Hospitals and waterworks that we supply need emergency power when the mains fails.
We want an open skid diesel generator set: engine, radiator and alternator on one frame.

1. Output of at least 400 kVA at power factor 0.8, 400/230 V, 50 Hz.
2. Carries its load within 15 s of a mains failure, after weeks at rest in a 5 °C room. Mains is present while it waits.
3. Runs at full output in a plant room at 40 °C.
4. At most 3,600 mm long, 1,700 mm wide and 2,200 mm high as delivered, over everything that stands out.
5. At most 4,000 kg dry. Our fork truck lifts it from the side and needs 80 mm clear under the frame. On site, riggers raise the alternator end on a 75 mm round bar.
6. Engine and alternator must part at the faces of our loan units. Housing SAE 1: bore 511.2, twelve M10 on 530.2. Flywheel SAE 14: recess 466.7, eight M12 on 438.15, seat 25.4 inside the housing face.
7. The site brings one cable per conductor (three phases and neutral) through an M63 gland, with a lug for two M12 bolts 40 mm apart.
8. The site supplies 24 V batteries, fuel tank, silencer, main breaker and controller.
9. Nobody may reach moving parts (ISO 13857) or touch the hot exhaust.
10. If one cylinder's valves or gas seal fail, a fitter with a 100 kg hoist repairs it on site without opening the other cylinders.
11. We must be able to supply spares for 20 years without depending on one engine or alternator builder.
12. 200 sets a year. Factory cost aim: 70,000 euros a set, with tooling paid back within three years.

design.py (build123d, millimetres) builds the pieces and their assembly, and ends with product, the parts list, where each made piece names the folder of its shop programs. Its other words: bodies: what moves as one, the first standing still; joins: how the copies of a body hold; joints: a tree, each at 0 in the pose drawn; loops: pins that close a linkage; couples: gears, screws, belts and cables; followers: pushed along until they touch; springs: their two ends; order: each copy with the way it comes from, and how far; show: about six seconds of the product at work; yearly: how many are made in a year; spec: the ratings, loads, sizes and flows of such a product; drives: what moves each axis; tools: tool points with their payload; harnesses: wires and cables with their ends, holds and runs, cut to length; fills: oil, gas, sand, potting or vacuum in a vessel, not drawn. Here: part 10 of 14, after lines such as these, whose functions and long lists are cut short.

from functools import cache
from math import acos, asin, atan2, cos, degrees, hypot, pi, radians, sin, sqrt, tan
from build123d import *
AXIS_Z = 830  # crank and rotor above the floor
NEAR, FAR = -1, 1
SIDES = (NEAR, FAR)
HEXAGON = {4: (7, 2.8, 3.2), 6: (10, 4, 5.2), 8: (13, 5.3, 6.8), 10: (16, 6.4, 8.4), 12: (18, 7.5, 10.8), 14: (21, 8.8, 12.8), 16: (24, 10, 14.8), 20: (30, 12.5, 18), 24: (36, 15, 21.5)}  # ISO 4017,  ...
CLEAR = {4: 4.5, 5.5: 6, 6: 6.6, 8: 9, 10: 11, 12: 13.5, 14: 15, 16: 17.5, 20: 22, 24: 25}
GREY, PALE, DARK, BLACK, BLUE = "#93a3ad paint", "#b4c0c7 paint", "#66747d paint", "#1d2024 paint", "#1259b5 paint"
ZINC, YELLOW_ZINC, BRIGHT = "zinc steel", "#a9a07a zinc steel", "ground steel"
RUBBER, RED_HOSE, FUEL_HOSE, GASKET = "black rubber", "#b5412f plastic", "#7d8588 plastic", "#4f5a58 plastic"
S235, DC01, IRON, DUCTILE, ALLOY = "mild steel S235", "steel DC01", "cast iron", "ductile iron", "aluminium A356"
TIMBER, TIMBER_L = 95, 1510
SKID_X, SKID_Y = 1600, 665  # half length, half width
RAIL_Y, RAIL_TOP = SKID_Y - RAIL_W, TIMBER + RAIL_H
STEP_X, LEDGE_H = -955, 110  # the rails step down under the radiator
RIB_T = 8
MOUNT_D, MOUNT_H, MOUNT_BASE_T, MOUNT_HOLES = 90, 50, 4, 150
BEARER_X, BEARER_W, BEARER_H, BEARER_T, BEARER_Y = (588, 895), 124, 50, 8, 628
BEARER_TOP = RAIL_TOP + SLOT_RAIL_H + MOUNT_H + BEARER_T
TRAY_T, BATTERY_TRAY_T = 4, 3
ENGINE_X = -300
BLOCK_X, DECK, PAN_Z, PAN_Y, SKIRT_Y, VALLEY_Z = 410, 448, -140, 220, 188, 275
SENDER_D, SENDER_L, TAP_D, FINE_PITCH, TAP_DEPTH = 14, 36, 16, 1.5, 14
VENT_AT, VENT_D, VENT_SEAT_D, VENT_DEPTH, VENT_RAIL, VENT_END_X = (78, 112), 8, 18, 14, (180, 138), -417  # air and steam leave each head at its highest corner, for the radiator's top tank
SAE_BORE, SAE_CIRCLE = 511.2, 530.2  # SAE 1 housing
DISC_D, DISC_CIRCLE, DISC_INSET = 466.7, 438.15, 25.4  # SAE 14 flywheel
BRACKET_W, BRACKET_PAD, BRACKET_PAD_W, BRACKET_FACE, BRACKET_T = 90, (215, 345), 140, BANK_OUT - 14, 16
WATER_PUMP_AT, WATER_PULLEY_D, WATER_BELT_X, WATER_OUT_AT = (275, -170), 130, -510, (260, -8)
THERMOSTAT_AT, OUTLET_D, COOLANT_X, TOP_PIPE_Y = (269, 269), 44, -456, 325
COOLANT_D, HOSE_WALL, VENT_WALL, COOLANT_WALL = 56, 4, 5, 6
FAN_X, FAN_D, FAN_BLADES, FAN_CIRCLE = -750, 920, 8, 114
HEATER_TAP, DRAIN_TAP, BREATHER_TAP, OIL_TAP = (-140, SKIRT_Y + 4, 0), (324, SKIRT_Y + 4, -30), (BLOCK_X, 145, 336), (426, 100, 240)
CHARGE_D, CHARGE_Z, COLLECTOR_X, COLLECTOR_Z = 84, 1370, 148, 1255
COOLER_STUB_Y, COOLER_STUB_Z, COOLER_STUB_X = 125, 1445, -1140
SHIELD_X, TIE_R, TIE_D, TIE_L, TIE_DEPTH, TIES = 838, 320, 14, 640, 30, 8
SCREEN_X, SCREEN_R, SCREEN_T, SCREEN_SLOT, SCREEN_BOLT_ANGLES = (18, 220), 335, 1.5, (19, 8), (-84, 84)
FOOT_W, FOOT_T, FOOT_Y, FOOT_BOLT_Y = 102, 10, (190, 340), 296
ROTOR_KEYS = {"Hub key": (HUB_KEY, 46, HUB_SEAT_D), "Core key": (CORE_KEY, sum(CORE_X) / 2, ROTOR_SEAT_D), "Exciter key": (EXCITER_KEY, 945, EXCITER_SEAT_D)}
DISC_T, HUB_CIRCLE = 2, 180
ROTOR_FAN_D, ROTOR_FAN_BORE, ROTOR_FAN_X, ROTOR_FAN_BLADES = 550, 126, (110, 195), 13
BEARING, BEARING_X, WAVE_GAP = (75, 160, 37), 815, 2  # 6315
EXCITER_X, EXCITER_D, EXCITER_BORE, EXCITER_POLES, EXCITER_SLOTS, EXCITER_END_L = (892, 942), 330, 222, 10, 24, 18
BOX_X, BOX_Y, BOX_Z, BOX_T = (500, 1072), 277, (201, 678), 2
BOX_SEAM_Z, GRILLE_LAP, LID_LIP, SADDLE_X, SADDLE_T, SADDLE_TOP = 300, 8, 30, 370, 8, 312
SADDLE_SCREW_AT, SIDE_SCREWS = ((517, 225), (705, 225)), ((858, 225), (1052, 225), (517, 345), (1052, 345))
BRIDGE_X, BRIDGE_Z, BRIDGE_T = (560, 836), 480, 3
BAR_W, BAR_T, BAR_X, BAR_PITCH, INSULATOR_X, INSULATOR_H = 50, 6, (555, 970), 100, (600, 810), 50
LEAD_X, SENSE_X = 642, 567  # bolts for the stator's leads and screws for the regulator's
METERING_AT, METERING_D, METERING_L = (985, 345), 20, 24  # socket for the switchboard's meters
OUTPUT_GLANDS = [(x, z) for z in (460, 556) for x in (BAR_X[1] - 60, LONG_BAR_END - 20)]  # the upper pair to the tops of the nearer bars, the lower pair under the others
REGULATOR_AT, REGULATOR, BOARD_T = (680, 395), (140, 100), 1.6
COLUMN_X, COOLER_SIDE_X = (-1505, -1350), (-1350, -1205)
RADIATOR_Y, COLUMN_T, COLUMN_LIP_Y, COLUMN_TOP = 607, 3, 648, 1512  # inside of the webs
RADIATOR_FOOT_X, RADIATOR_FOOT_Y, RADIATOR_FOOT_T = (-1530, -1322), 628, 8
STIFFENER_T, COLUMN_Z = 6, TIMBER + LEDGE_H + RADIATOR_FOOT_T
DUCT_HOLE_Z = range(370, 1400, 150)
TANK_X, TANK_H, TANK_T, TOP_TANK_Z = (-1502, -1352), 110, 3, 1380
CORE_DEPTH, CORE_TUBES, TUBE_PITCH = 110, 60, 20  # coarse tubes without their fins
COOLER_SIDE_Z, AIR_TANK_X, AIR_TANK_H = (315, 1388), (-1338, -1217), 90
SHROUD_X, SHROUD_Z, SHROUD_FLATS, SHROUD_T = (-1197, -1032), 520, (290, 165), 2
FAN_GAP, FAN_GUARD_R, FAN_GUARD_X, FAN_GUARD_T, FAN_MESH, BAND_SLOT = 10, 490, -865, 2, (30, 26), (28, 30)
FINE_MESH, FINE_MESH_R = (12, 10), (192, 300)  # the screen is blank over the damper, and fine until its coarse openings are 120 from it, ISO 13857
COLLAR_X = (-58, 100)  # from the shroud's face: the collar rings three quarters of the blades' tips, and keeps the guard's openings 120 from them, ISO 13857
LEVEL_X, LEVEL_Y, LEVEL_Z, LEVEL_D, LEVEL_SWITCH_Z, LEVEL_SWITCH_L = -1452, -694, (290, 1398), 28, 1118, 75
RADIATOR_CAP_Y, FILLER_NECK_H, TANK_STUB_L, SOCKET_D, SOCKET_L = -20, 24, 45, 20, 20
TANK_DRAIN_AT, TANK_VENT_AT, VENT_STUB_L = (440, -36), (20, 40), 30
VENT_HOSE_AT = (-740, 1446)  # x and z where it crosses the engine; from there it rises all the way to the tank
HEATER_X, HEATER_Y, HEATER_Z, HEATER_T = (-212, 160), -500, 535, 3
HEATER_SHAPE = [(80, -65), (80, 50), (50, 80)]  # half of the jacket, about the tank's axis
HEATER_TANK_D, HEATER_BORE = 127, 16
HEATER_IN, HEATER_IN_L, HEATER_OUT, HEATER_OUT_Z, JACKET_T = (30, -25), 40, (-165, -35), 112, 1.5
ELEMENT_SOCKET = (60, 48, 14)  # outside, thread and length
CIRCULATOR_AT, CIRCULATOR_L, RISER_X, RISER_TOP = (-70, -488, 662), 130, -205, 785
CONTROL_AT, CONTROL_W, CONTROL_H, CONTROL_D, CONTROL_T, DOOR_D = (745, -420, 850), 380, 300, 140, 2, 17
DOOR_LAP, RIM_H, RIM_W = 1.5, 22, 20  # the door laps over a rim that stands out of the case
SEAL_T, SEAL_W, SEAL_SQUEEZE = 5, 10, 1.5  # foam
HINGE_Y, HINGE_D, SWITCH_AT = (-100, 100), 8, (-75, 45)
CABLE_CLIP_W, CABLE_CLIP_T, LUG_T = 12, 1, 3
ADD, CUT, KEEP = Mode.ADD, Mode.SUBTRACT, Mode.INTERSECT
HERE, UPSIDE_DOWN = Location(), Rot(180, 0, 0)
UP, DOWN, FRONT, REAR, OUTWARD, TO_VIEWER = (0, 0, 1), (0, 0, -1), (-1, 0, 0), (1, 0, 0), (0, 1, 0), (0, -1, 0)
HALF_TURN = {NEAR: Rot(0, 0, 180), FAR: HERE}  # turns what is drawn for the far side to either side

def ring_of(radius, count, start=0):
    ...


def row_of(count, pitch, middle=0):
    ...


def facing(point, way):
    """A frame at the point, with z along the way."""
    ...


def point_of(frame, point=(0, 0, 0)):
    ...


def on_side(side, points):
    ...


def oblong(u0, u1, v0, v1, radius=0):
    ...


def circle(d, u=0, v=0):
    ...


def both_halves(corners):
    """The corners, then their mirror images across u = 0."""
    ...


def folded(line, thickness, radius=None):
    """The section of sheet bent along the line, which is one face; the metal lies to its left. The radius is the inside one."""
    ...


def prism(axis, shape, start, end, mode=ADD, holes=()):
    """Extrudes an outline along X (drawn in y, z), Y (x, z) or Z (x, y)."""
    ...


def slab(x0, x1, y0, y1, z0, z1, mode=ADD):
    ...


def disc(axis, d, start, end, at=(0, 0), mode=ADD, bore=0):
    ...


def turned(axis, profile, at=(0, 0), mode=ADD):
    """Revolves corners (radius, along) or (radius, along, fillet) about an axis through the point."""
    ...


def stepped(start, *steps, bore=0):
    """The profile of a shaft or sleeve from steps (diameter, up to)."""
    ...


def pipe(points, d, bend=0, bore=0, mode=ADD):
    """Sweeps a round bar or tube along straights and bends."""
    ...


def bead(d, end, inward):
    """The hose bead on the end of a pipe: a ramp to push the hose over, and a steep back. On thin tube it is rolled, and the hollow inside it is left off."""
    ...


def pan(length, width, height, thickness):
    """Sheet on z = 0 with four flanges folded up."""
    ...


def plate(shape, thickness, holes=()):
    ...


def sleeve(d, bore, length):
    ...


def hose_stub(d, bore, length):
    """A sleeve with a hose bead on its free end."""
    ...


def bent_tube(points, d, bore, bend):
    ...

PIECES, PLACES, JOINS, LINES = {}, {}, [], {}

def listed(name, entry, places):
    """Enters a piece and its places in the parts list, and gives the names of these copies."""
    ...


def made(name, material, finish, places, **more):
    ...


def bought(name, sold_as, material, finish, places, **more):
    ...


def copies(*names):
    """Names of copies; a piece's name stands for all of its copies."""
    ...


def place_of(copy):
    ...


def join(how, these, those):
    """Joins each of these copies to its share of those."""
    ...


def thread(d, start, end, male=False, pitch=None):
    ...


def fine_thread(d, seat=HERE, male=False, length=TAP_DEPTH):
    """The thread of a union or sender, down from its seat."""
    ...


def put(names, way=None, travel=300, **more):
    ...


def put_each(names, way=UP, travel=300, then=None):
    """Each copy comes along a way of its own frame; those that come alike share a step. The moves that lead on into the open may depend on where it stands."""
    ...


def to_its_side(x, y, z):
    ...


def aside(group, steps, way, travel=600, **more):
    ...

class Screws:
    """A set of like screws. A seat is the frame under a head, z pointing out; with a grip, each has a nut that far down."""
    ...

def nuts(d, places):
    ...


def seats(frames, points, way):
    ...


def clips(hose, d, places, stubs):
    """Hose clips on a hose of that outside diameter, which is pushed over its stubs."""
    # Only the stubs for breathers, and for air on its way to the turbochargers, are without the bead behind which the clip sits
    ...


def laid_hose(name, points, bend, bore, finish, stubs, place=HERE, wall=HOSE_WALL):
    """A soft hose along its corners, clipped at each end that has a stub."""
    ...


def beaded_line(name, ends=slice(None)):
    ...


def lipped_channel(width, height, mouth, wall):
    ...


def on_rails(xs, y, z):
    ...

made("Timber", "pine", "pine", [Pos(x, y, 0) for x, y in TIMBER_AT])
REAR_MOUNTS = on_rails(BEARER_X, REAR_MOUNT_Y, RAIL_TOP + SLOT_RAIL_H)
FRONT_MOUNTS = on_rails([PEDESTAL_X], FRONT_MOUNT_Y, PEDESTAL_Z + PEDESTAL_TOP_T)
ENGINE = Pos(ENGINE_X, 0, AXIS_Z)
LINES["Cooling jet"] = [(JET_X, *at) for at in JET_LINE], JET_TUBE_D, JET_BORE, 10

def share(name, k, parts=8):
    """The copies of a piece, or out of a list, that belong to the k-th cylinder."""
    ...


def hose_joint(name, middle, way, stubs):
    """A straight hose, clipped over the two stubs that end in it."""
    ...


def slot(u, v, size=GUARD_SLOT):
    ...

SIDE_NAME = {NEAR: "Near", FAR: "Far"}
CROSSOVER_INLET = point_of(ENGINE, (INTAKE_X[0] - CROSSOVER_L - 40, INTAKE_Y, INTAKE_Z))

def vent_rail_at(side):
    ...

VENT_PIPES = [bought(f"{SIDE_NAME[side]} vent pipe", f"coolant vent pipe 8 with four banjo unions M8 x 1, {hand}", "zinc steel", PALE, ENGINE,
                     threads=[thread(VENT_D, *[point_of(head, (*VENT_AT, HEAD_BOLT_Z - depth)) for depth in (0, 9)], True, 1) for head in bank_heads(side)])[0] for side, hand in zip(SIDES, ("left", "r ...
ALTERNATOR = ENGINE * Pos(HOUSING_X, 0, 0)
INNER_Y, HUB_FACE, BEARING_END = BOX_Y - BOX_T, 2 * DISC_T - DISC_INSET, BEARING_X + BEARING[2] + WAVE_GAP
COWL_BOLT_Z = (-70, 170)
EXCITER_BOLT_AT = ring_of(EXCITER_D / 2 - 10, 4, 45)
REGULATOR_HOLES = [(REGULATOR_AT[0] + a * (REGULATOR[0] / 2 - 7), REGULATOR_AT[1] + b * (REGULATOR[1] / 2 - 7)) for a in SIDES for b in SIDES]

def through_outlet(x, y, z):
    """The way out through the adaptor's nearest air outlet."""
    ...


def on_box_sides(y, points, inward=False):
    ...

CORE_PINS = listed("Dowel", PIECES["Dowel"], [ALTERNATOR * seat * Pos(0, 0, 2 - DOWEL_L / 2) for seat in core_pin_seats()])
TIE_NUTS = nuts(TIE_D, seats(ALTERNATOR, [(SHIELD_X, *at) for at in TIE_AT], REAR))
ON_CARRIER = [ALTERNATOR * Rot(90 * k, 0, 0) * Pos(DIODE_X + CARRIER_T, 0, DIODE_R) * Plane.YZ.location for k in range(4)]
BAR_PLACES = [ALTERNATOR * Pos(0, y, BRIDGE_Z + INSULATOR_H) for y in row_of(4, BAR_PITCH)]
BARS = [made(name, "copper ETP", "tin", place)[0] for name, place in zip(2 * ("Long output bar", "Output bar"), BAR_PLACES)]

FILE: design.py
METERING_NUT = bought("Gland nut M20", "gland lock nut M20 x 1.5", "brass", "nickel", seats(PLACES["Metering socket"], [(0, 0, -BOX_T)], DOWN), threads=[thread(METERING_D, (0, 0, 0), (0, 0, 6), pitch=FINE_PITCH)])
made("Regulator board", "FR4", "green plastic", ALTERNATOR * Pos(REGULATOR_AT[0], INNER_Y - SADDLE_T - 16, REGULATOR_AT[1]) * Rot(90, 0, 0))
listed("Standoff", {"bought": "STANDOFF M4x16"}, on_box_sides(INNER_Y - SADDLE_T, REGULATOR_HOLES, True)[4:])
bought("Output gland", "cable gland M63 x 1.5 with blanking plug", "PA6", "black plastic", on_box_sides(BOX_Y, OUTPUT_GLANDS)[4:], grams=130, threads=[thread(63, (0, 0, 0), (0, 0, -10), True, 1.5)])
bought("Output gland nut", "gland lock nut M63 x 1.5", "PA6", "black plastic", seats(PLACES["Output gland"], [(0, 0, -BOX_T)], DOWN), threads=[thread(63, (0, 0, 0), (0, 0, 6), pitch=1.5)])

ADAPTOR_BOLTS = Screws(10, 35, seats(ALTERNATOR, [(16, *at) for at in ring_of(SAE_CIRCLE / 2, 12, 15)], REAR))
DISC_BOLTS = Screws(12, 25, seats(ALTERNATOR, [(2 * DISC_T - DISC_INSET, *at) for at in ring_of(DISC_CIRCLE / 2, 8)], REAR))
HUB_BOLTS = Screws(16, 40, seats(ALTERNATOR, [(-DISC_INSET, *at) for at in ring_of(HUB_CIRCLE / 2, 8)], FRONT))
ROTOR_FAN_BOLTS = Screws(8, 20, seats(ALTERNATOR, [(ROTOR_FAN_X[0] + 8, *at) for at in ring_of(72, 3, 30)], REAR), kind="Cap screw")
SCREEN_BOLTS = Screws(6, 10, seats([ALTERNATOR * Rot(angle, 0, 0) for half in (0, 180) for angle in [half + turn for turn in SCREEN_BOLT_ANGLES]], [(x, 0, SCREEN_R + SCREEN_T) for x in (SCREEN_X[0] + 9, SCREEN_X[1] - 9)], UP))
BEARING_CAP_BOLTS = Screws(8, 70, seats(ALTERNATOR, [(BEARING_X + BEARING[2] + WAVE_GAP + 8, *at) for at in ring_of(89, 3, 90)], REAR), kind="Cap screw")
EXCITER_BOLTS = Screws(8, 70, seats(ALTERNATOR, [(EXCITER_X[1], *at) for at in EXCITER_BOLT_AT], REAR), kind="Cap screw")
DIODE_SCREWS = Screws(6, 16, seats(ON_CARRIER, [(x, 0, 6) for x in (-40, 40)], UP), kind="Cap screw")
FOOT_BOLTS = Screws(20, 45, [place for place in on_rails(BEARER_X, FOOT_BOLT_Y, BEARER_TOP + FOOT_T)], grip=FOOT_T + BEARER_T)
COWL_BOLTS = Screws(6, 10, on_box_sides(INNER_Y, [(SHIELD_X + 13, z) for z in COWL_BOLT_Z]))
SADDLE_SCREWS = Screws(6, 10, on_box_sides(BOX_Y, SADDLE_SCREW_AT))
BOX_SCREWS = Screws(5.5, 13, on_box_sides(BOX_Y, SIDE_SCREWS), kind="Sheet screw")
LID_SCREWS = Screws(5.5, 13, on_box_sides(BOX_Y + BOX_T, [(x, BOX_Z[1] - 15) for x in row_of(3, 268, 785)]) + seats(ALTERNATOR, [(BOX_X[1] + BOX_T, 0, BOX_Z[1] - 15)], REAR), kind="Sheet screw")
GRILLE_SCREWS = Screws(5.5, 13, seats(ALTERNATOR, [(BOX_X[1] + BOX_T, side * (INNER_Y - 13), z) for side in SIDES for z in row_of(3, 175, 100)] + [(BOX_X[1] + BOX_T, 0, BOX_SEAM_Z - GRILLE_LAP)], REAR), kind="Sheet screw")
BRIDGE_SCREWS = Screws(6, 10, on_box_sides(INNER_Y - SADDLE_T - BRIDGE_T, [(x, 292) for x in (590, 770)], True))
INSULATOR_BOLTS = Screws(10, 20, seats(PLACES["Insulator"], [(0, 0, -BRIDGE_T)], DOWN))
BAR_BOLTS = Screws(10, 20, seats(PLACES["Insulator"], [(0, 0, INSULATOR_H + BAR_T)], UP))
LEAD_BOLTS = Screws(12, 30, seats(BAR_PLACES, [(LEAD_X, 0, BAR_T + LUG_T)], UP), grip=BAR_T + 2 * LUG_T, kind="Bar bolt")
SENSE_SCREWS = Screws(4, 10, seats(BAR_PLACES[2:], [(SENSE_X, 0, BAR_T + 0.8)], UP), kind="Pan screw")
REGULATOR_SCREWS = Screws(4, 10, seats(PLACES["Standoff"], [(0, 0, 17.6)], UP), kind="Pan screw")
MOUNT_NUTS = nuts(16, seats(REAR_MOUNTS, [(0, 0, MOUNT_H + BEARER_T)], UP) + seats(FRONT_MOUNTS, [(0, 0, MOUNT_H + BRACKET_T)], UP))

join("weld", "Foot cheek", "Alternator foot")
join("weld", ["Alternator foot", "Foot cheek", "Saddle", "Air guide"], "Stator shell")
join("press", "Stator core", "Stator shell")  # the shell is shrunk on at 120 C
join("press", CORE_PINS, "Stator shell")
join("press", CORE_PINS, "Stator core")
join("press", ["Rotor core", "Coupling hub", "Bearing inner", "Exciter rotor", "Diode carrier"], "Rotor shaft")  # they go on hot
for end in copies("Damper plate"):
    join("weld", "Damper bar", end)
join("glue", "Coil wedge", "Field coil")  # impregnating resin
join("press", list(ROTOR_KEYS), "Rotor shaft")
join("clamp", "Current transformer", BARS[:3])
join("press", "Standoff", "Terminal bridge")  # self-clinching
for winding, core in (("Stator winding", "Stator core"), ("Field coil", "Rotor core"), ("Exciter field", "Exciter stator"), ("Exciter winding", "Exciter rotor")):
    join("glue", winding, core)  # impregnating resin

ALTERNATOR_STEPS = (
    put("Stator shell") + put_each("Foot cheek", (0, 1, -1)) + put("Alternator foot", DOWN) + put("Saddle", UP) + aside("stator", put("Stator core") + put("Stator winding", in_place="wound"), FRONT) + put_each(CORE_PINS) + put("Air guide", FRONT)
    + aside("rotor", put("Rotor shaft") + put(["Hub key", "Core key"], UP)
            + aside("poles", put("Rotor core") + put(["Damper plate-1"], FRONT) + put(["Damper plate-2"], REAR) + put("Damper bar", REAR, 400), REAR, 700) + put("Field coil", in_place="wound") + put("Coil wedge", REAR, 400)
            + aside("hub", put("Coupling hub") + put("Rotor fan", REAR) + ROTOR_FAN_BOLTS.steps(), FRONT)
            + put(["Coupling disc-2"], FRONT) + put(["Coupling disc-1"], FRONT) + HUB_BOLTS.steps() + put("Bearing cap", REAR) + put(["Bearing inner", "Bearing outer"], REAR), FRONT, 1000)
    + put("Adaptor", FRONT) + put("Tie rod", REAR, 700) + aside("rear shield", put("Rear shield") + put("Wave washer", FRONT), REAR) + put(TIE_NUTS, REAR, 40) + BEARING_CAP_BOLTS.steps()
    + put("Exciter key", UP) + aside("armature", put("Exciter rotor") + put("Exciter winding", in_place="wound"), REAR) + aside("exciter", put("Exciter stator") + put("Exciter field", in_place="wound"), REAR) + EXCITER_BOLTS.steps()
    + put("Diode carrier", REAR) + put(["Diode module", "Varistor"], REAR) + DIODE_SCREWS.steps() + aside("front bearer", put("Bearer-1") + put("Bearer tie-1", DOWN) + put("Bearer clip-1", FRONT), DOWN, 300)
    + aside("rear bearer", put("Bearer-2") + put("Bearer tie-2", DOWN), DOWN, 300) + FOOT_BOLTS.steps(then=to_its_side))
COUPLING_STEPS = put_each(ADAPTOR_BOLTS.names, UP, 70, through_outlet) + put_each(DISC_BOLTS.names, UP, 95, through_outlet) + put("Outlet screen-1", UP) + put("Outlet screen-2", path=[(0, 0, -60), (-16, 0, 0), (0, 0, -400)]) + SCREEN_BOLTS.steps()
TERMINAL_STEPS = (
    aside("terminals", put("Terminal bridge") + put("Standoff", OUTWARD, 30) + put("Regulator board", (0, -1, 0), 50) + REGULATOR_SCREWS.steps() + put("Insulator", UP) + INSULATOR_BOLTS.steps() + put(BARS, UP) + BAR_BOLTS.steps()
          + put(copies("Cable lug")[1::2], UP) + put(copies("Cable lug")[::2], path=[(0, 0, -5), (60, 0, 0), (0, 0, -300)]) + LEAD_BOLTS.steps(nuts_then=[(60, 0, 0), (0, 0, -300)]) + SENSE_SCREWS.steps() + put("Current transformer", REAR), UP)
    + BRIDGE_SCREWS.steps() + put("Cowl", REAR) + COWL_BOLTS.steps() + put("Side panel", (0, -1, 0))
    + aside("gland panel", put("Gland panel") + put_each(["Output gland", "Metering socket"]) + put_each(["Output gland nut", *METERING_NUT]), OUTWARD) + put(["Front panel", "Rear panel"], UP, 500) + SADDLE_SCREWS.steps() + BOX_SCREWS.steps()
    + put("Grille", REAR) + GRILLE_SCREWS.steps() + put("Box lid", UP) + LID_SCREWS.steps())


# ---------------------------------------------------------------- Radiator, charge cooler, shroud and fan guard

def outward_channel(span, heights):
    half = (span[1] - span[0]) / 2
    prism("Z", folded([(-half, COLUMN_LIP_Y), (-half, RADIATOR_Y), (half, RADIATOR_Y), (half, COLUMN_LIP_Y)], COLUMN_T), *heights)


def radiator_column(level_holes):
    with BuildPart() as column:
        outward_channel(COLUMN_X, (COLUMN_Z, COLUMN_TOP))
        for z in level_holes:
            disc("Y", LEVEL_D - 4, RADIATOR_Y, COLUMN_LIP_Y, (sum(COLUMN_X) / 2 - LEVEL_X, z), CUT)
        for z in DUCT_HOLE_Z:  # for the site's air duct
            disc("X", CLEAR[10], COLUMN_X[0] - sum(COLUMN_X) / 2, 0, (COLUMN_LIP_Y - 16, z), CUT)
    return column.part


def make_near_column():
    return radiator_column(LEVEL_Z)


def make_far_column():
    return radiator_column(())


def make_column_foot():
    half = (RADIATOR_FOOT_X[1] - RADIATOR_FOOT_X[0]) / 2
    return plate(oblong(-half - 18, half + 18, -32, 32, 4), RADIATOR_FOOT_T, [circle(CLEAR[12], hand * half) for hand in SIDES])


def make_column_lug():
    with BuildPart() as lug:
        prism("X", [(RADIATOR_Y + COLUMN_T, 0), (COLUMN_LIP_Y + 14, 0, 10), (COLUMN_LIP_Y + 14, -40, 10), (RADIATOR_Y + COLUMN_T, -80)], -RIB_T / 2, RIB_T / 2, holes=[circle(22, COLUMN_LIP_Y - 10, -24)])
    return lug.part


def make_column_stiffener():
    return plate(oblong(-66, 66, RADIATOR_Y + COLUMN_T, COLUMN_LIP_Y), STIFFENER_T)


def tank(stub_y, core_side, filler):
    half = (TANK_X[1] - TANK_X[0]) / 2
    with BuildPart() as header:
        prism("Y", [(u, core_side * (v - TANK_H / 2), r) for u, v, r in lipped_channel(2 * half, TANK_H, CORE_DEPTH - 4, TANK_T)], -RADIATOR_Y, RADIATOR_Y)
        disc("X", COOLANT_D - 4, 0, half, (stub_y, 0), CUT)
        if filler:
            disc("Z", COOLANT_D - 4, 0, TANK_H, (0, RADIATOR_CAP_Y), CUT)
            disc("X", VENT_D - 3, 0, half, TANK_VENT_AT, CUT)
        else:
            disc("X", SENDER_D, 0, half, TANK_DRAIN_AT, CUT)
    return header.part


def make_top_tank():
    return tank(TOP_PIPE_Y, -1, True)


def make_bottom_tank():
    return tank(WATER_PUMP_AT[0], 1, False)


def make_tank_stub():
    return hose_stub(COOLANT_D, COOLANT_D - 4, TANK_STUB_L)


def make_vent_stub():
    return hose_stub(VENT_D, VENT_D - 3, VENT_STUB_L)


def vent_hose_lines():
    """The arch from bank to bank, and the run from its tee to the top tank."""
    (x, top), (y, z), (u, v, w) = VENT_HOSE_AT, vent_rail_at(FAR), point_of(place_of("Vent stub-1"), (0, 0, VENT_STUB_L - 22))
    half = [(ENGINE_X + VENT_END_X + 22, y, AXIS_Z + z), (x, y, AXIS_Z + z), (x, y, top)]
    return half + on_side(NEAR, half[::-1]), [(x, v, top), (-1020, v, w - 6), (u + 60, v, w), (u, v, w)]


def make_vent_hose():
    arch, run = vent_hose_lines()
    with BuildPart() as hose:
        pipe(arch, VENT_D + 2 * VENT_WALL, 22)
        disc("Y", VENT_D + 3 * VENT_WALL, run[0][1] - 16, run[0][1] + 16, run[0][::2])
        pipe(run, VENT_D + 2 * VENT_WALL, 150)
        disc("Y", VENT_D + 2, run[0][1] - 8, run[0][1] + 8, run[0][::2], CUT)
        pipe(arch, VENT_D, 22, mode=CUT)
        pipe(run, VENT_D, 150, mode=CUT)
    return hose.part


def make_filler_neck():
    with BuildPart() as neck:
        disc("Z", COOLANT_D, 0, FILLER_NECK_H)
        disc("Y", VENT_D, 0, 62, (0, 10))  # overflow
        bead(VENT_D, (0, 62, 10), TO_VIEWER)
        disc("Z", COOLANT_D - 6, 0, FILLER_NECK_H, mode=CUT)
        disc("Y", VENT_D - 2, 0, 62, (0, 10), CUT)
    return neck.part


def make_radiator_cap():
    with BuildPart() as cap:
        turned("Z", [(COOLANT_D / 2, -10), (36, -10), (36, 6, 3), (0, 6), (0, 0), (COOLANT_D / 2, 0)])
        prism("Z", oblong(-10, 10, -48, 48, 8), 1, 5)
    return cap.part


def flat_tubes(depth, start, end, through):
    """A row of upright flat tubes, open through what lies at their ends."""
    with Locations(*[(0, y) for y in row_of(CORE_TUBES, TUBE_PITCH)]):
        slab(-depth / 2, depth / 2, -5, 5, start, end)
        slab(3 - depth / 2, depth / 2 - 3, -3, 3, start - through, end + through, CUT)


def make_radiator_core():
    low, high = COLUMN_Z + TANK_H, TOP_TANK_Z
    with BuildPart() as core:
        for z in (low, high - 3):
            slab(-68, 68, -RADIATOR_Y, RADIATOR_Y, z, z + 3)
        for side in SIDES:  # side plates
            slab(-68, 68, side * (RADIATOR_Y - 1.5), side * RADIATOR_Y, low, high)
        flat_tubes(CORE_DEPTH, low + 3, high - 3, 3)
    return core.part


def make_charge_cooler():
    (low, high), half, middle = COOLER_SIDE_Z, (AIR_TANK_X[1] - AIR_TANK_X[0]) / 2, sum(AIR_TANK_X) / 2
    elbows = [[(0, side * COOLER_STUB_Y, high - 20), (0, side * COOLER_STUB_Y, COOLER_STUB_Z), (COOLER_STUB_X - middle, side * COOLER_STUB_Y, COOLER_STUB_Z)] for side in SIDES]
    top = high - 14
    with BuildPart() as cooler:
        for z in (low, top - AIR_TANK_H):
            prism("Y", oblong(-half, half, z, z + AIR_TANK_H, 6), -RADIATOR_Y, RADIATOR_Y)
        for line in elbows:
            pipe(line, CHARGE_D, 58)
            bead(CHARGE_D, line[-1], FRONT)
        with Locations(*[(0, side * 555, top) for side in SIDES]):  # lifting lugs
            prism("X", both_halves([(45, -2), (18, 44, 10)]), -3, 3, holes=[circle(20, 0, 22)])
        slab(4 - half, half - 4, 12 - RADIATOR_Y, RADIATOR_Y - 12, low + 4, low + AIR_TANK_H - 4, CUT)
        for side in SIDES:  # the top tank is parted, for two passes
            slab(4 - half, half - 4, side * 2, side * (RADIATOR_Y - 12), top - AIR_TANK_H + 4, top - 4, CUT)
        flat_tubes(90, low + AIR_TANK_H, top - AIR_TANK_H, 4)
        for line in elbows:
            pipe(line, CHARGE_D - 6, 58, mode=CUT)
        with Locations(*CHARGE_COOLER_BOLTS.seen_from(Pos(middle, 0, 0))):  # bosses keep the threads out of the charge air
            disc("Z", 18, -COLUMN_T, -CHARGE_COOLER_BOLTS.length - 8)
        CHARGE_COOLER_BOLTS.tap(cooler, Pos(middle, 0, 0))
    return cooler.part


def make_cooler_side():
    with BuildPart() as side:
        outward_channel(COOLER_SIDE_X, COOLER_SIDE_Z)
        CHARGE_COOLER_BOLTS.clear(side, place_of("Cooler side-1"))
        for place in PLACES["Cooler side"]:  # it serves either side; the holes toward the column take plug welds
            SHROUD_BOLTS.clear(side, place)
    return side.part


def make_shroud_side():
    (start, end), lip = SHROUD_X, COOLER_SIDE_X[1]
    with BuildPart() as side:
        prism("Z", folded([(lip, COLUMN_LIP_Y), (lip, RADIATOR_Y), (end, RADIATOR_Y)], SHROUD_T), -SHROUD_Z, SHROUD_Z)
        for hand in SIDES:
            prism("Y", [(start, hand * SHROUD_Z), (end, hand * SHROUD_FLATS[1]), (end, hand * SHROUD_Z)], RADIATOR_Y, COLUMN_LIP_Y, CUT)
        SHROUD_BOLTS.clear(side, FAN_AXIS)
    return side.part


def make_shroud_roof():
    corners = both_halves([(RADIATOR_Y, COOLER_SIDE_X[1] - 10), (RADIATOR_Y, SHROUD_X[0]), (SHROUD_FLATS[0], SHROUD_X[1])])
    return plate([(x, y) for y, x in corners], SHROUD_T)


def shroud_corner(side, hand):
    """The frame of a corner sheet: x along its edge at the face, z outward on one pair of corners and inward on the other."""
    a, b, tip = Vector(SHROUD_X[1], side * RADIATOR_Y, hand * SHROUD_FLATS[1]), Vector(SHROUD_X[1], side * SHROUD_FLATS[0], hand * SHROUD_Z), Vector(SHROUD_X[0], side * RADIATOR_Y, hand * SHROUD_Z)
    plane = Plane(origin=a, x_dir=b - a, z_dir=(b - a).cross(tip - a))
    return plane.offset(0 if plane.z_dir.X > 0 else -SHROUD_T).location, [tuple(plane.to_local_coords(p))[:2] for p in (a, b, tip)]


def make_shroud_corner():
    return plate(shroud_corner(FAR, 1)[1], SHROUD_T)

def make_shroud_face():
    with BuildPart() as face:
        prism("X", both_halves([(SHROUD_FLATS[0], -SHROUD_Z), (RADIATOR_Y, -SHROUD_FLATS[1]), (RADIATOR_Y, SHROUD_FLATS[1]), (SHROUD_FLATS[0], SHROUD_Z)]), SHROUD_X[1], SHROUD_X[1] + SHROUD_T, holes=[circle(FAN_D + 2 * (FAN_GAP + SHROUD_T) + 0.4)])
        FAN_GUARD_SCREWS.tap(face, FAN_AXIS)
    return face.part


def make_shroud_collar():
    with BuildPart() as collar:
        disc("X", FAN_D + 2 * (FAN_GAP + SHROUD_T), *COLLAR_X, bore=FAN_D + 2 * FAN_GAP)
    return collar.part


def make_fan_guard_flange():
    with BuildPart() as flange:
        disc("X", 2 * SHROUD_Z - 4, GUARD_FOOT_X - FAN_GUARD_T, GUARD_FOOT_X, bore=2 * (FAN_GUARD_R - 10))
        split(bisect_by=Plane.ZX.offset(1))
        FAN_GUARD_SCREWS.clear(flange, FAN_AXIS)
    return flange.part


def make_fan_guard_band():
    start, end = GUARD_FOOT_X, FAN_GUARD_X - FAN_GUARD_T
    with BuildPart() as band:
        disc("X", 2 * FAN_GUARD_R, start, end, bore=2 * (FAN_GUARD_R - FAN_GUARD_T))
        split(bisect_by=Plane.ZX.offset(1))
        with Locations(*[Rot(angle, 0, 0) * Pos(x, 0, FAN_GUARD_R) for x, angle in BAND_SLOTS]):
            prism("Z", slot(0, 0, BAND_SLOT), -5, 2, CUT)
    return band.part


def make_fan_guard_screen():
    (pitch, hole), (fine_pitch, fine_hole), (blank_r, coarse_r) = FAN_MESH, FINE_MESH, FINE_MESH_R
    coarse = [(y, z) for y in row_of(16, pitch, 8 * pitch + 6) for z in row_of(32, pitch) if coarse_r < hypot(y, z) < FAN_GUARD_R - 24]
    fine = [(y, z) for y in row_of(25, fine_pitch, 13 * fine_pitch) for z in row_of(50, fine_pitch) if blank_r < hypot(y, z) < coarse_r + pitch / 2]
    fine = [(y, z) for y, z in fine if all(max(abs(y - u), abs(z - v)) >= (hole + fine_hole) / 2 + FAN_GUARD_T for u, v in coarse)]
    rim = Face(circle(2 * FAN_GUARD_R), [circle(200)]) & Face(oblong(1, FAN_GUARD_R + 1, -FAN_GUARD_R, FAN_GUARD_R))
    holes = [slot(*at, (size, size)) for spots, size in ((coarse, hole), (fine, fine_hole)) for at in spots]
    with BuildPart() as screen:
        prism("X", rim.face().outer_wire(), FAN_GUARD_X - FAN_GUARD_T, FAN_GUARD_X, holes=holes)
    return screen.part


def level_line():
    web = -RADIATOR_Y - COLUMN_T
    return [(0, web, LEVEL_Z[0]), (0, LEVEL_Y, LEVEL_Z[0]), (0, LEVEL_Y, LEVEL_Z[1]), (0, web, LEVEL_Z[1])], LEVEL_D, LEVEL_D - 4, 2 * LEVEL_D


def make_level_pipe():
    plain = bent_tube(*level_line())
    with BuildPart() as tube:
        add(plain)
        disc("X", SOCKET_D, 0, LEVEL_D, (LEVEL_Y, LEVEL_SWITCH_Z), CUT)
    return tube.part


def make_radiator_socket():
    return sleeve(SOCKET_D, SENDER_D, SOCKET_L)


def make_level_switch():
    with BuildPart() as switch:
        turned("Z", stepped(-28, (6, -12), (14, 0), (22, 48), (16, LEVEL_SWITCH_L)))
        prism("Z", ring_of(14, 6), 0, 12)
    return switch.part


def make_drain_cock():
    with BuildPart() as cock:
        turned("Z", stepped(-TAP_DEPTH, (SENDER_D, 22), (9, 38)))
        prism("Z", ring_of(11, 6), 0, 10)
        prism("Y", oblong(-20, 20, 24, 34, 4), -1.5, 1.5)
        disc("Z", 6, -TAP_DEPTH, 12, mode=CUT)
        disc("Z", 6, 15, 38, mode=CUT)
    return cock.part


def make_top_pipe():
    return beaded_line("Top pipe")


def make_bottom_pipe():
    return beaded_line("Bottom pipe")


FAN_AXIS = Pos(0, 0, AXIS_Z)
FAN_HALVES = [FAN_AXIS * UPSIDE_DOWN, FAN_AXIS]
TANK_MID_X, TANK_Z, STUB_END_X = sum(TANK_X) / 2, (COLUMN_Z + TANK_H / 2, TOP_TANK_Z + TANK_H / 2), TANK_X[1] + TANK_STUB_L
THERMOSTAT_OUT_Z, PUMP_IN_Z = AXIS_Z + THERMOSTAT_AT[1] + 85, AXIS_Z + WATER_PUMP_AT[1] - 125
BAND_SLOTS = [(x, angle) for angle in row_of(43, 4.1, -90) for x in row_of(4, 31, FAN_GUARD_X - 70)]
GUARD_FOOT_X = SHROUD_X[1] + SHROUD_T + FAN_GUARD_T
LIP_BOLT_AT = [(side * (COLUMN_LIP_Y - 16), z) for side in SIDES for z in row_of(4, 300, AXIS_Z)]
SHROUD_BOLTS = Screws(8, 16, seats(HERE, [(COOLER_SIDE_X[1] + SHROUD_T, *at) for at in LIP_BOLT_AT], REAR), grip=SHROUD_T + COLUMN_T)
CHARGE_COOLER_BOLTS = Screws(8, 16, [facing((x, side * (RADIATOR_Y + COLUMN_T), z), (0, side, 0)) for side in SIDES for x in row_of(2, 70, sum(AIR_TANK_X) / 2) for z in (345, 1345)])
RADIATOR_BOLTS = Screws(12, 25, seats(HERE, [(x, side * RADIATOR_FOOT_Y, COLUMN_Z) for x in RADIATOR_FOOT_X for side in SIDES], UP))
FAN_GUARD_SCREWS = Screws(5.5, 13, seats(FAN_AXIS, [(GUARD_FOOT_X, *at) for at in ring_of(FAN_GUARD_R + 17, 8, 22.5)], REAR), kind="Sheet screw")
COLUMNS = [made(f"{SIDE_NAME[side]} column", S235, GREY, Pos(sum(COLUMN_X) / 2, 0, 0) * HALF_TURN[side])[0] for side in SIDES]
made("Column foot", S235, GREY, on_rails([sum(RADIATOR_FOOT_X) / 2], RADIATOR_FOOT_Y, TIMBER + LEDGE_H))
made("Column lug", S235, GREY, on_rails([sum(COLUMN_X) / 2], 0, COLUMN_TOP))
TANKS = made("Bottom tank", S235, DARK, Pos(TANK_MID_X, 0, TANK_Z[0])) + made("Top tank", S235, GREY, Pos(TANK_MID_X, 0, TANK_Z[1]))
made("Tank stub", S235, GREY, seats(HERE, [(TANK_X[1], WATER_PUMP_AT[0], TANK_Z[0]), (TANK_X[1], TOP_PIPE_Y, TANK_Z[1])], REAR))
made("Vent stub", S235, GREY, facing((TANK_X[1], TANK_VENT_AT[0], TANK_Z[1] + TANK_VENT_AT[1]), REAR))
bought("Vent hose", "coolant hose 8 x 18 with one tee", "rubber EPDM", RUBBER, HERE)
VENT_CLIPS = clips("Vent hose-1", VENT_D + 2 * VENT_WALL, [*seats(ENGINE, [(VENT_END_X + 13, *vent_rail_at(side)) for side in SIDES], REAR), place_of("Vent stub-1") * Pos(0, 0, VENT_STUB_L - 13)], [*VENT_PIPES, "Vent stub-1"])
bought("Filler neck", "weld-on radiator filler neck M56 x 2 with overflow", S235, GREY, Pos(TANK_MID_X, RADIATOR_CAP_Y, TOP_TANK_Z + TANK_H), threads=[thread(COOLANT_D, (0, 0, FILLER_NECK_H), (0, 0, FILLER_NECK_H - 10), True, 2)])
bought("Radiator cap", "radiator pressure cap 0.7 bar, M56 x 2", "zinc steel", ZINC, place_of("Filler neck-1") * Pos(0, 0, FILLER_NECK_H), grams=140, threads=[thread(COOLANT_D, (0, 0, 0), (0, 0, -10), pitch=2)])
bought("Radiator core", "copper and brass radiator core 1214 x 1057 x 110, 200 kW", "brass C260", BLACK, Pos(TANK_MID_X, 0, 0), grams=68000)
bought("Charge cooler", "two-pass aluminium charge air cooler 1214 x 1060 x 90, 70 kW", "aluminium", GREY, Pos(sum(AIR_TANK_X) / 2, 0, 0), grams=42000, threads=CHARGE_COOLER_BOLTS.threads(Pos(sum(AIR_TANK_X) / 2, 0, 0), COLUMN_T))
made("Cooler side", S235, GREY, on_rails([sum(COOLER_SIDE_X) / 2], 0, 0))
made("Column stiffener", S235, GREY, [Pos(sum(span) / 2, 0, z) * HALF_TURN[side] for span in (COLUMN_X, COOLER_SIDE_X) for side in SIDES for z in (402, 1302)])
made("Shroud side", DC01, GREY, FAN_HALVES)
made("Shroud roof", DC01, BLACK, [half * Pos(0, 0, SHROUD_Z) for half in FAN_HALVES])
made("Shroud corner", DC01, BLACK, [FAN_AXIS * shroud_corner(side, hand)[0] for side in SIDES for hand in SIDES])
made("Shroud face", DC01, BLACK, FAN_AXIS)
made("Shroud collar", DC01, BLACK, FAN_AXIS * Pos(SHROUD_X[1] + SHROUD_T, 0, 0))
for name in ("flange", "band", "screen"):
    made(f"Fan guard {name}", DC01, DARK if name == "flange" else GREY, FAN_HALVES)
made("Level pipe", S235, GREY, Pos(LEVEL_X, 0, 0))
made("Radiator socket", S235, GREY, facing((LEVEL_X + 6, LEVEL_Y, LEVEL_SWITCH_Z), REAR), threads=[thread(14, (0, 0, 20), (0, 0, 0), pitch=1.5)])
bought("Level switch", "coolant level switch 24 V, M14 x 1.5, with lead", "brass", YELLOW_ZINC, place_of("Radiator socket-1") * Pos(0, 0, 20), grams=140, threads=[thread(14, (0, 0, 0), (0, 0, -12), True, 1.5)])
made("Radiator socket", S235, GREY, facing((TANK_X[1], TANK_DRAIN_AT[0], TANK_Z[0] + TANK_DRAIN_AT[1]), REAR))
bought("Drain cock", "radiator drain cock M14 x 1.5 with wing", "brass", "brass", place_of("Radiator socket-2") * Pos(0, 0, SOCKET_L), threads=[fine_thread(SENDER_D, male=True)])
for name, y, start, z in (("Top pipe", TOP_PIPE_Y, THERMOSTAT_OUT_Z + 8, TANK_Z[1]), ("Bottom pipe", WATER_PUMP_AT[0], PUMP_IN_Z - 8, TANK_Z[0])):
    LINES[name] = [(ENGINE_X + COOLANT_X, y, start), (ENGINE_X + COOLANT_X, y, z), (STUB_END_X + 8, y, z)], COOLANT_D, COOLANT_D - 4, 115
made("Top pipe", S235, PALE, HERE)
made("Bottom pipe", S235, DARK, HERE)

for column in COLUMNS:
    join("weld", TANKS, column)
join("weld", "Column foot", COLUMNS)
join("weld", "Column stiffener", [*COLUMNS, "Cooler side"])
join("weld", "Tank stub", TANKS)
join("weld", "Filler neck", "Top tank")
join("weld", "Level pipe", "Near column")
join("solder", [*TANKS, *COLUMNS], "Radiator core")  # all round both header plates
join("weld", "Cooler side", COLUMNS)
join("weld", "Vent stub", "Top tank")
join("weld", "Radiator socket-1", "Level pipe")
join("weld", "Radiator socket-2", "Bottom tank")
join("weld", "Column lug", COLUMNS)
join("weld", ["Shroud side", "Shroud roof", "Shroud corner", "Shroud collar"], "Shroud face")
join("weld", "Shroud corner", "Shroud side")
join("weld", "Fan guard flange", "Fan guard band")
join("weld", "Fan guard screen", "Fan guard band")

STIFFENERS = copies("Column stiffener")
RADIATOR_STEPS = put("Bottom pipe", path=[(-25, 0, -20), (0, 200, 0), (-900, 0, 0)]) + aside(
    "radiator",
    put("Near column") + put(TANKS, OUTWARD) + put("Far column", OUTWARD) + put("Column foot", DOWN) + put_each(STIFFENERS[:4], OUTWARD) + put(["Tank stub", "Vent stub", "Radiator socket-2"], REAR) + put("Filler neck", UP) + put("Level pipe", (0, -1, 0)) + put("Radiator socket-1", REAR) + put_each("Column lug", OUTWARD) + put("Radiator core", FRONT)
    + [step for k, side in enumerate(SIDES) for step in aside(f"cooler side {k + 1}", put([f"Cooler side-{k + 1}"]) + put(share(STIFFENERS[4:], k, 2), (0, side, 0)), REAR)]
    + put("Charge cooler", REAR) + CHARGE_COOLER_BOLTS.steps()
    + aside("shroud", put("Shroud face") + put("Shroud side", FRONT) + put_each("Shroud roof") + put(["Shroud corner", "Shroud collar"], REAR), REAR) + SHROUD_BOLTS.steps(nuts_then=to_its_side) + put("Radiator cap", UP) + put(["Level switch", "Drain cock"], REAR),
    FRONT) + RADIATOR_BOLTS.steps(then=to_its_side)
for k, side in enumerate(SIDES):
    RADIATOR_STEPS += aside(f"fan guard {k + 1}", put([f"Fan guard band-{k + 1}"]) + put([f"Fan guard flange-{k + 1}"], FRONT) + put([f"Fan guard screen-{k + 1}"], REAR), None, path=[(0, side * 290, 0), (0, side * 60, 150), (0, side * 400, 0)])
RADIATOR_STEPS += (
    FAN_GUARD_SCREWS.steps(then=to_its_side) + put(["Top pipe", "Hot charge pipe", "Cold charge pipe"], UP) + put("Vent hose", in_place="threaded") + put(VENT_CLIPS, in_place="opened")
    + hose_joint("Coolant hose", (ENGINE_X + COOLANT_X, TOP_PIPE_Y, THERMOSTAT_OUT_Z + 4), UP, ["Thermostat-1", "Top pipe-1"])
    + hose_joint("Coolant hose", (STUB_END_X + 4, TOP_PIPE_Y, TANK_Z[1]), REAR, ["Tank stub-2", "Top pipe-1"])
    + hose_joint("Coolant hose", (ENGINE_X + COOLANT_X, WATER_PUMP_AT[0], PUMP_IN_Z - 4), UP, ["Bottom pipe-1", "Water pump-1"])
    + hose_joint("Coolant hose", (STUB_END_X + 4, WATER_PUMP_AT[0], TANK_Z[0]), REAR, ["Tank stub-1", "Bottom pipe-1"])
    + hose_joint("Charge hose", (-153, 0, CHARGE_Z), REAR, ["Hot charge pipe-1", "Collector-1"])
    + hose_joint("Charge hose", Vector(CROSSOVER_INLET) - (3, 0, 0), REAR, ["Cold charge pipe-1", "Crossover-1"])
    + hose_joint("Cooler hose", (COOLER_STUB_X + 30, -COOLER_STUB_Y, COOLER_STUB_Z), REAR, ["Charge cooler-1", "Hot charge pipe-1"])
    + hose_joint("Cooler hose", (COOLER_STUB_X + 30, COOLER_STUB_Y, COOLER_STUB_Z), REAR, ["Charge cooler-1", "Cold charge pipe-1"])
    + laid_hose("Overflow hose", [point_of(place_of("Filler neck-1"), (0, y, 10)) for y in (42, 480)] + [(TANK_MID_X + 35, RADIATOR_Y - 30, COLUMN_TOP + 10), (TANK_MID_X + 35, COLUMN_LIP_Y + 10, COLUMN_TOP + 10), (TANK_MID_X + 55, COLUMN_LIP_Y + 10, 380), (TANK_MID_X + 40, SKID_Y + 35, 280)],
                35, VENT_D, "#b0625c plastic", ["Filler neck-1"], wall=VENT_WALL))


# ---------------------------------------------------------------- Coolant preheater

HEATER = Pos(0, HEATER_Y, HEATER_Z)
HEATER_SOLE = RAIL_TOP + TRAY_T - HEATER_Z


def heater_end(x, inward, hole):
    with BuildPart() as end:
        prism("Y", [(x + inward * u, z, r) for u, z, r in folded([(0, 80), (0, HEATER_SOLE), (40, HEATER_SOLE)], HEATER_T)], -80, 80)
        prism("X", both_halves([(80, HEATER_SOLE), *HEATER_SHAPE[1:]]), x - 50, x + 50, KEEP, [hole])
        HEATER_BOLTS.clear(end, HEATER)
    return end.part


def make_heater_front_end():
    return heater_end(HEATER_X[0], 1, circle(49))


def make_heater_rear_end():
    return heater_end(HEATER_X[1], -1, circle(HEATER_BORE - 4, *HEATER_IN))


def make_element_socket():
    return sleeve(*ELEMENT_SOCKET)


def make_heater_tank():
    with BuildPart() as tank:
        disc("X", HEATER_TANK_D, HEATER_X[0] + HEATER_T, HEATER_X[1] - HEATER_T, bore=HEATER_TANK_D - 6)
        disc("Z", HEATER_BORE, 0, HEATER_TANK_D, HEATER_OUT, CUT)
    return tank.part


def make_heater_jacket():
    with BuildPart() as jacket:
        prism("X", folded(both_halves(HEATER_SHAPE), JACKET_T, 6), HEATER_X[0] + HEATER_T, HEATER_X[1] - HEATER_T)
        disc("Z", HEATER_BORE + 4, 0, HEATER_TANK_D, HEATER_OUT, CUT)
    return jacket.part


def make_heater_inlet():
    return hose_stub(HEATER_BORE, HEATER_BORE - 4, HEATER_IN_L)


def make_heater_outlet():
    return beaded_line("Heater outlet", slice(1, None))


def make_heating_element():
    x = HEATER_X[0]
    with BuildPart() as element:
        prism("X", oblong(-58, 58, -55, 55, 10), x - 112, x - 14)
        turned("X", stepped(x - 14, (66, x), (48, x + 14)))
        pipe([(x + 10, 0, 14), (x + 320, 0, 14), (x + 320, 0, -14), (x + 10, 0, -14)], 8.5, 13)
    return element.part


def make_circulator():
    half = CIRCULATOR_L / 2
    with BuildPart() as pump:
        turned("Y", [(0, 34), (44, 34, 20), (44, -30), (38, -30), (38, -80), (43, -80), (43, -104, 4), (34, -104), (34, -100), (0, -100)])
        disc("X", 33, -half, half)
        disc("X", 20, -half, half, mode=CUT)
    return pump.part


def make_riser():
    x, top = RISER_X - CIRCULATOR_AT[0], RISER_TOP - CIRCULATOR_AT[2]
    line = [(-CIRCULATOR_L / 2, 0, 0), (x, 0, 0), (x, 0, top - 28)]
    with BuildPart() as riser:
        pipe(line, 30, 20)
        prism("X", ring_of(25, 6), -CIRCULATOR_L / 2 - 10, 14 - CIRCULATOR_L / 2)
        prism("Z", [(x + u, v) for u, v in ring_of(20, 6)], top - 44, top - 28)
        disc("Z", HEATER_BORE, top - 28, top, (x, 0))
        bead(HEATER_BORE, (x, 0, top), DOWN)
        pipe([*line[:2], (x, 0, top)], HEATER_BORE - 4, 20, mode=CUT)
        disc("X", 33, -CIRCULATOR_L / 2, 14 - CIRCULATOR_L / 2, mode=CUT)
    return riser.part


def make_check_valve():
    start = CIRCULATOR_L / 2
    with BuildPart() as valve:
        turned("X", stepped(start, (34, start + 60), (42, start + 105), (26, start + 155), (HEATER_BORE, start + 205)))
        for x, across in ((start - 14, 25), (start + 40, 26), (start + 155, 12.9)):
            prism("X", ring_of(across, 6), x, x + 20)
        turned("X", stepped(start - 14, (33, start), (HEATER_BORE - 4, start + 205)), mode=CUT)
        bead(HEATER_BORE, (start + 205, 0, 0), FRONT)
    return valve.part


def make_pipe_clamp():
    with BuildPart() as clamp:
        disc("X", 34, -10, 10)
        slab(-10, 10, -28, 28, -4, 4)
        disc("Z", 14, HEATER_Z + HEATER_SHAPE[-1][1] - CIRCULATOR_AT[2], 0)
        disc("X", 26, -10, 10, mode=CUT)
    return clamp.part


def heater_hose_lines():
    """Each hose's corners, bend radius and the two stubs that it joins."""
    x, y, z = CIRCULATOR_AT
    tap_x, _, tap_z = point_of(ENGINE, HEATER_TAP)
    _, in_y, in_z = point_of(HEATER, (0, *HEATER_IN))
    out_x, out_y, out_z = point_of(HEATER, (*HEATER_OUT, HEATER_OUT_Z))
    pump_x, pump_y, pump_z = point_of(ENGINE, (COOLANT_X, WATER_PUMP_AT[0] - 80, WATER_PUMP_AT[1] - 30))
    return {"Feed hose": ([(RISER_X, y, RISER_TOP - 26), (RISER_X, y, tap_z), (tap_x, -300, tap_z), (tap_x, -SKIRT_Y - 22, tap_z)], 40, ["Riser-1", "Block nipple-1"]),
            "Loop hose": ([(x + CIRCULATOR_L / 2 + 178, y, z), (292, y, z), (292, in_y, in_z), (HEATER_X[1] + 12, in_y, in_z)], 74, ["Check valve-1", "Heater inlet-1"]),
            "Return hose": ([(out_x, out_y - 27, out_z), (out_x, -628, out_z), (-135, -612, 520), (-30, -600, 440), (40, -470, 420), (20, -300, 405), (pump_x, -60, 405), (pump_x, 40, pump_z), (pump_x, pump_y, pump_z)], 34, ["Heater outlet-1", "Water pump-1"])}


HEATER_ENDS = made("Heater front end", S235, BLUE, HEATER) + made("Heater rear end", S235, BLUE, HEATER)
HEATER_BOLTS = Screws(8, 16, seats(HEATER, [(x, y, HEATER_SOLE + HEATER_T) for x in (HEATER_X[0] + 25, HEATER_X[1] - 25) for y in (-45, 45)], UP), grip=HEATER_T + TRAY_T)
made("Element socket", S235, BLUE, HEATER * facing((HEATER_X[0] + HEATER_T, 0, 0), REAR), threads=[thread(48, (0, 0, 0), (0, 0, 14), pitch=1.5)])
made("Heater tank", S235, BLUE, HEATER)
made("Heater jacket", DC01, BLUE, HEATER)
made("Heater inlet", S235, ZINC, HEATER * facing((HEATER_X[1], *HEATER_IN), REAR))
LINES["Heater outlet"] = [(*HEATER_OUT, 40), (*HEATER_OUT, HEATER_OUT_Z), (HEATER_OUT[0], HEATER_OUT[1] - 52, HEATER_OUT_Z)], HEATER_BORE, HEATER_BORE - 4, 26
made("Heater outlet", S235, ZINC, HEATER)
bought("Heating element", "screw-in immersion heater 230 V 3000 W with thermostat and thermal cut-out, M48 x 1.5", "stainless steel 304", "black plastic", HEATER, grams=1400, threads=[thread(48, (HEATER_X[0], 0, 0), (HEATER_X[0] + 14, 0, 0), True, 1.5)])
PORT_THREADS = [((hand * CIRCULATOR_L / 2, 0, 0), (hand * (CIRCULATOR_L / 2 - 14), 0, 0)) for hand in SIDES]  # G1
bought("Circulator", "glandless circulating pump 230 V 45 W, G1 x 130", IRON, BLACK, Pos(CIRCULATOR_AT), grams=2300, threads=[thread(33, *ends, True, 2.309) for ends in PORT_THREADS])
bought("Riser", "brass elbow union G1 with hose tail 16", "brass", "brass", Pos(CIRCULATOR_AT), threads=[thread(33, *PORT_THREADS[0], pitch=2.309)])
bought("Check valve", "brass check valve G1 with hose tail 16", "brass", "brass", Pos(CIRCULATOR_AT), threads=[thread(33, *PORT_THREADS[1], pitch=2.309)])
bought("Pipe clamp", "weld-on pipe clamp 26", S235, ZINC, Pos(CIRCULATOR_AT) * Pos(CIRCULATOR_L / 2 + 126, 0, 0))
for name in ("Heater tank", "Heater jacket"):
    join("weld", HEATER_ENDS, name)
join("weld", ["Element socket", "Heater inlet"], HEATER_ENDS)
join("weld", "Heater outlet", "Heater tank")
join("weld", "Pipe clamp", "Heater jacket")
join("clamp", "Pipe clamp", "Check valve")

HEATER_STEPS = (aside("heater", put("Heater front end") + put("Element socket", REAR) + put("Heater tank", REAR) + put("Heater rear end", REAR) + put("Heater inlet", REAR) + put("Heater jacket", UP) + put("Heater outlet", UP)
                      + aside("circulator", put("Circulator") + put("Riser", FRONT) + put("Check valve", REAR) + put("Pipe clamp", REAR), UP) + put("Heating element", FRONT, 400), (0, -1, 0))
                + HEATER_BOLTS.steps(nuts_then=[(-120, 0, 0), (0, 0, -200)]))
for name, (points, bend, stubs) in heater_hose_lines().items():
    HEATER_STEPS += laid_hose(name, points, bend, HEATER_BORE, "#3a2f2c plastic", stubs)


# ---------------------------------------------------------------- Preheater's control box

CONTROL = Pos(CONTROL_AT) * Rot(90, 0, 0)
DOOR = CONTROL * Pos(0, 0, CONTROL_D)
CASE_D = CONTROL_D - DOOR_D - 1
RIM_Z = CONTROL_D - CONTROL_T - SEAL_T + SEAL_SQUEEZE
HINGE_AT = (CONTROL_W / 2 + DOOR_LAP + HINGE_D / 2 + 1, CASE_D + 0.5)
CAM_BACK = RIM_Z - CONTROL_D - CONTROL_T - 0.05
CONTROL_GLAND_AT = ((-90, 40), (-20, 40), (25, 40))  # heater, circulator, mains


def make_control_case():
    x, t = CONTROL_W / 2, CONTROL_T
    with BuildPart() as case:
        pan(CONTROL_W, CONTROL_H, CASE_D, t)
        with Locations(CONTROL.inverse() * SWITCH_FRAME):
            disc("Z", 22.3, -t, 0, mode=CUT)  # 22 mm hole
            slab(-1.6, 1.6, 0, 12.95, -t, 0, CUT)
        with Locations(*[(0, *at) for at in CONTROL_GLAND_AT]):
            disc("X", 20.3, -x, t - x, mode=CUT)  # gland holes M20
        RAIL_SCREWS.clear(case, CONTROL)
    return case.part


def inside_case(inset, radius):
    """An outline that runs so far inside the case's walls."""
    x, y = CONTROL_W / 2 - CONTROL_T - inset, CONTROL_H / 2 - CONTROL_T - inset
    return oblong(-x, x, -y, y, radius)


def make_control_rim():
    with BuildPart() as rim:
        pan(CONTROL_W - 2 * CONTROL_T, CONTROL_H - 2 * CONTROL_T, RIM_H, CONTROL_T)
        prism("Z", inside_case(RIM_W, 6), 0, CONTROL_T, CUT)
    return rim.part


def make_door_seal():
    return plate(inside_case(6, SEAL_W + 2), SEAL_T, [inside_case(6 + SEAL_W, 2)])


def make_earth_stud():
    with BuildPart() as stud:
        turned("Z", stepped(0, (9, 1.5), (4, 10)))
    return stud.part


def make_nut_m4():
    with BuildPart() as nut:
        disc("Z", 9.5, 0, 1, bore=4)
        prism("Z", ring_of(HEXAGON[4][0] / sqrt(3), 6), 1, 4.5, holes=[circle(4)])
    return nut.part
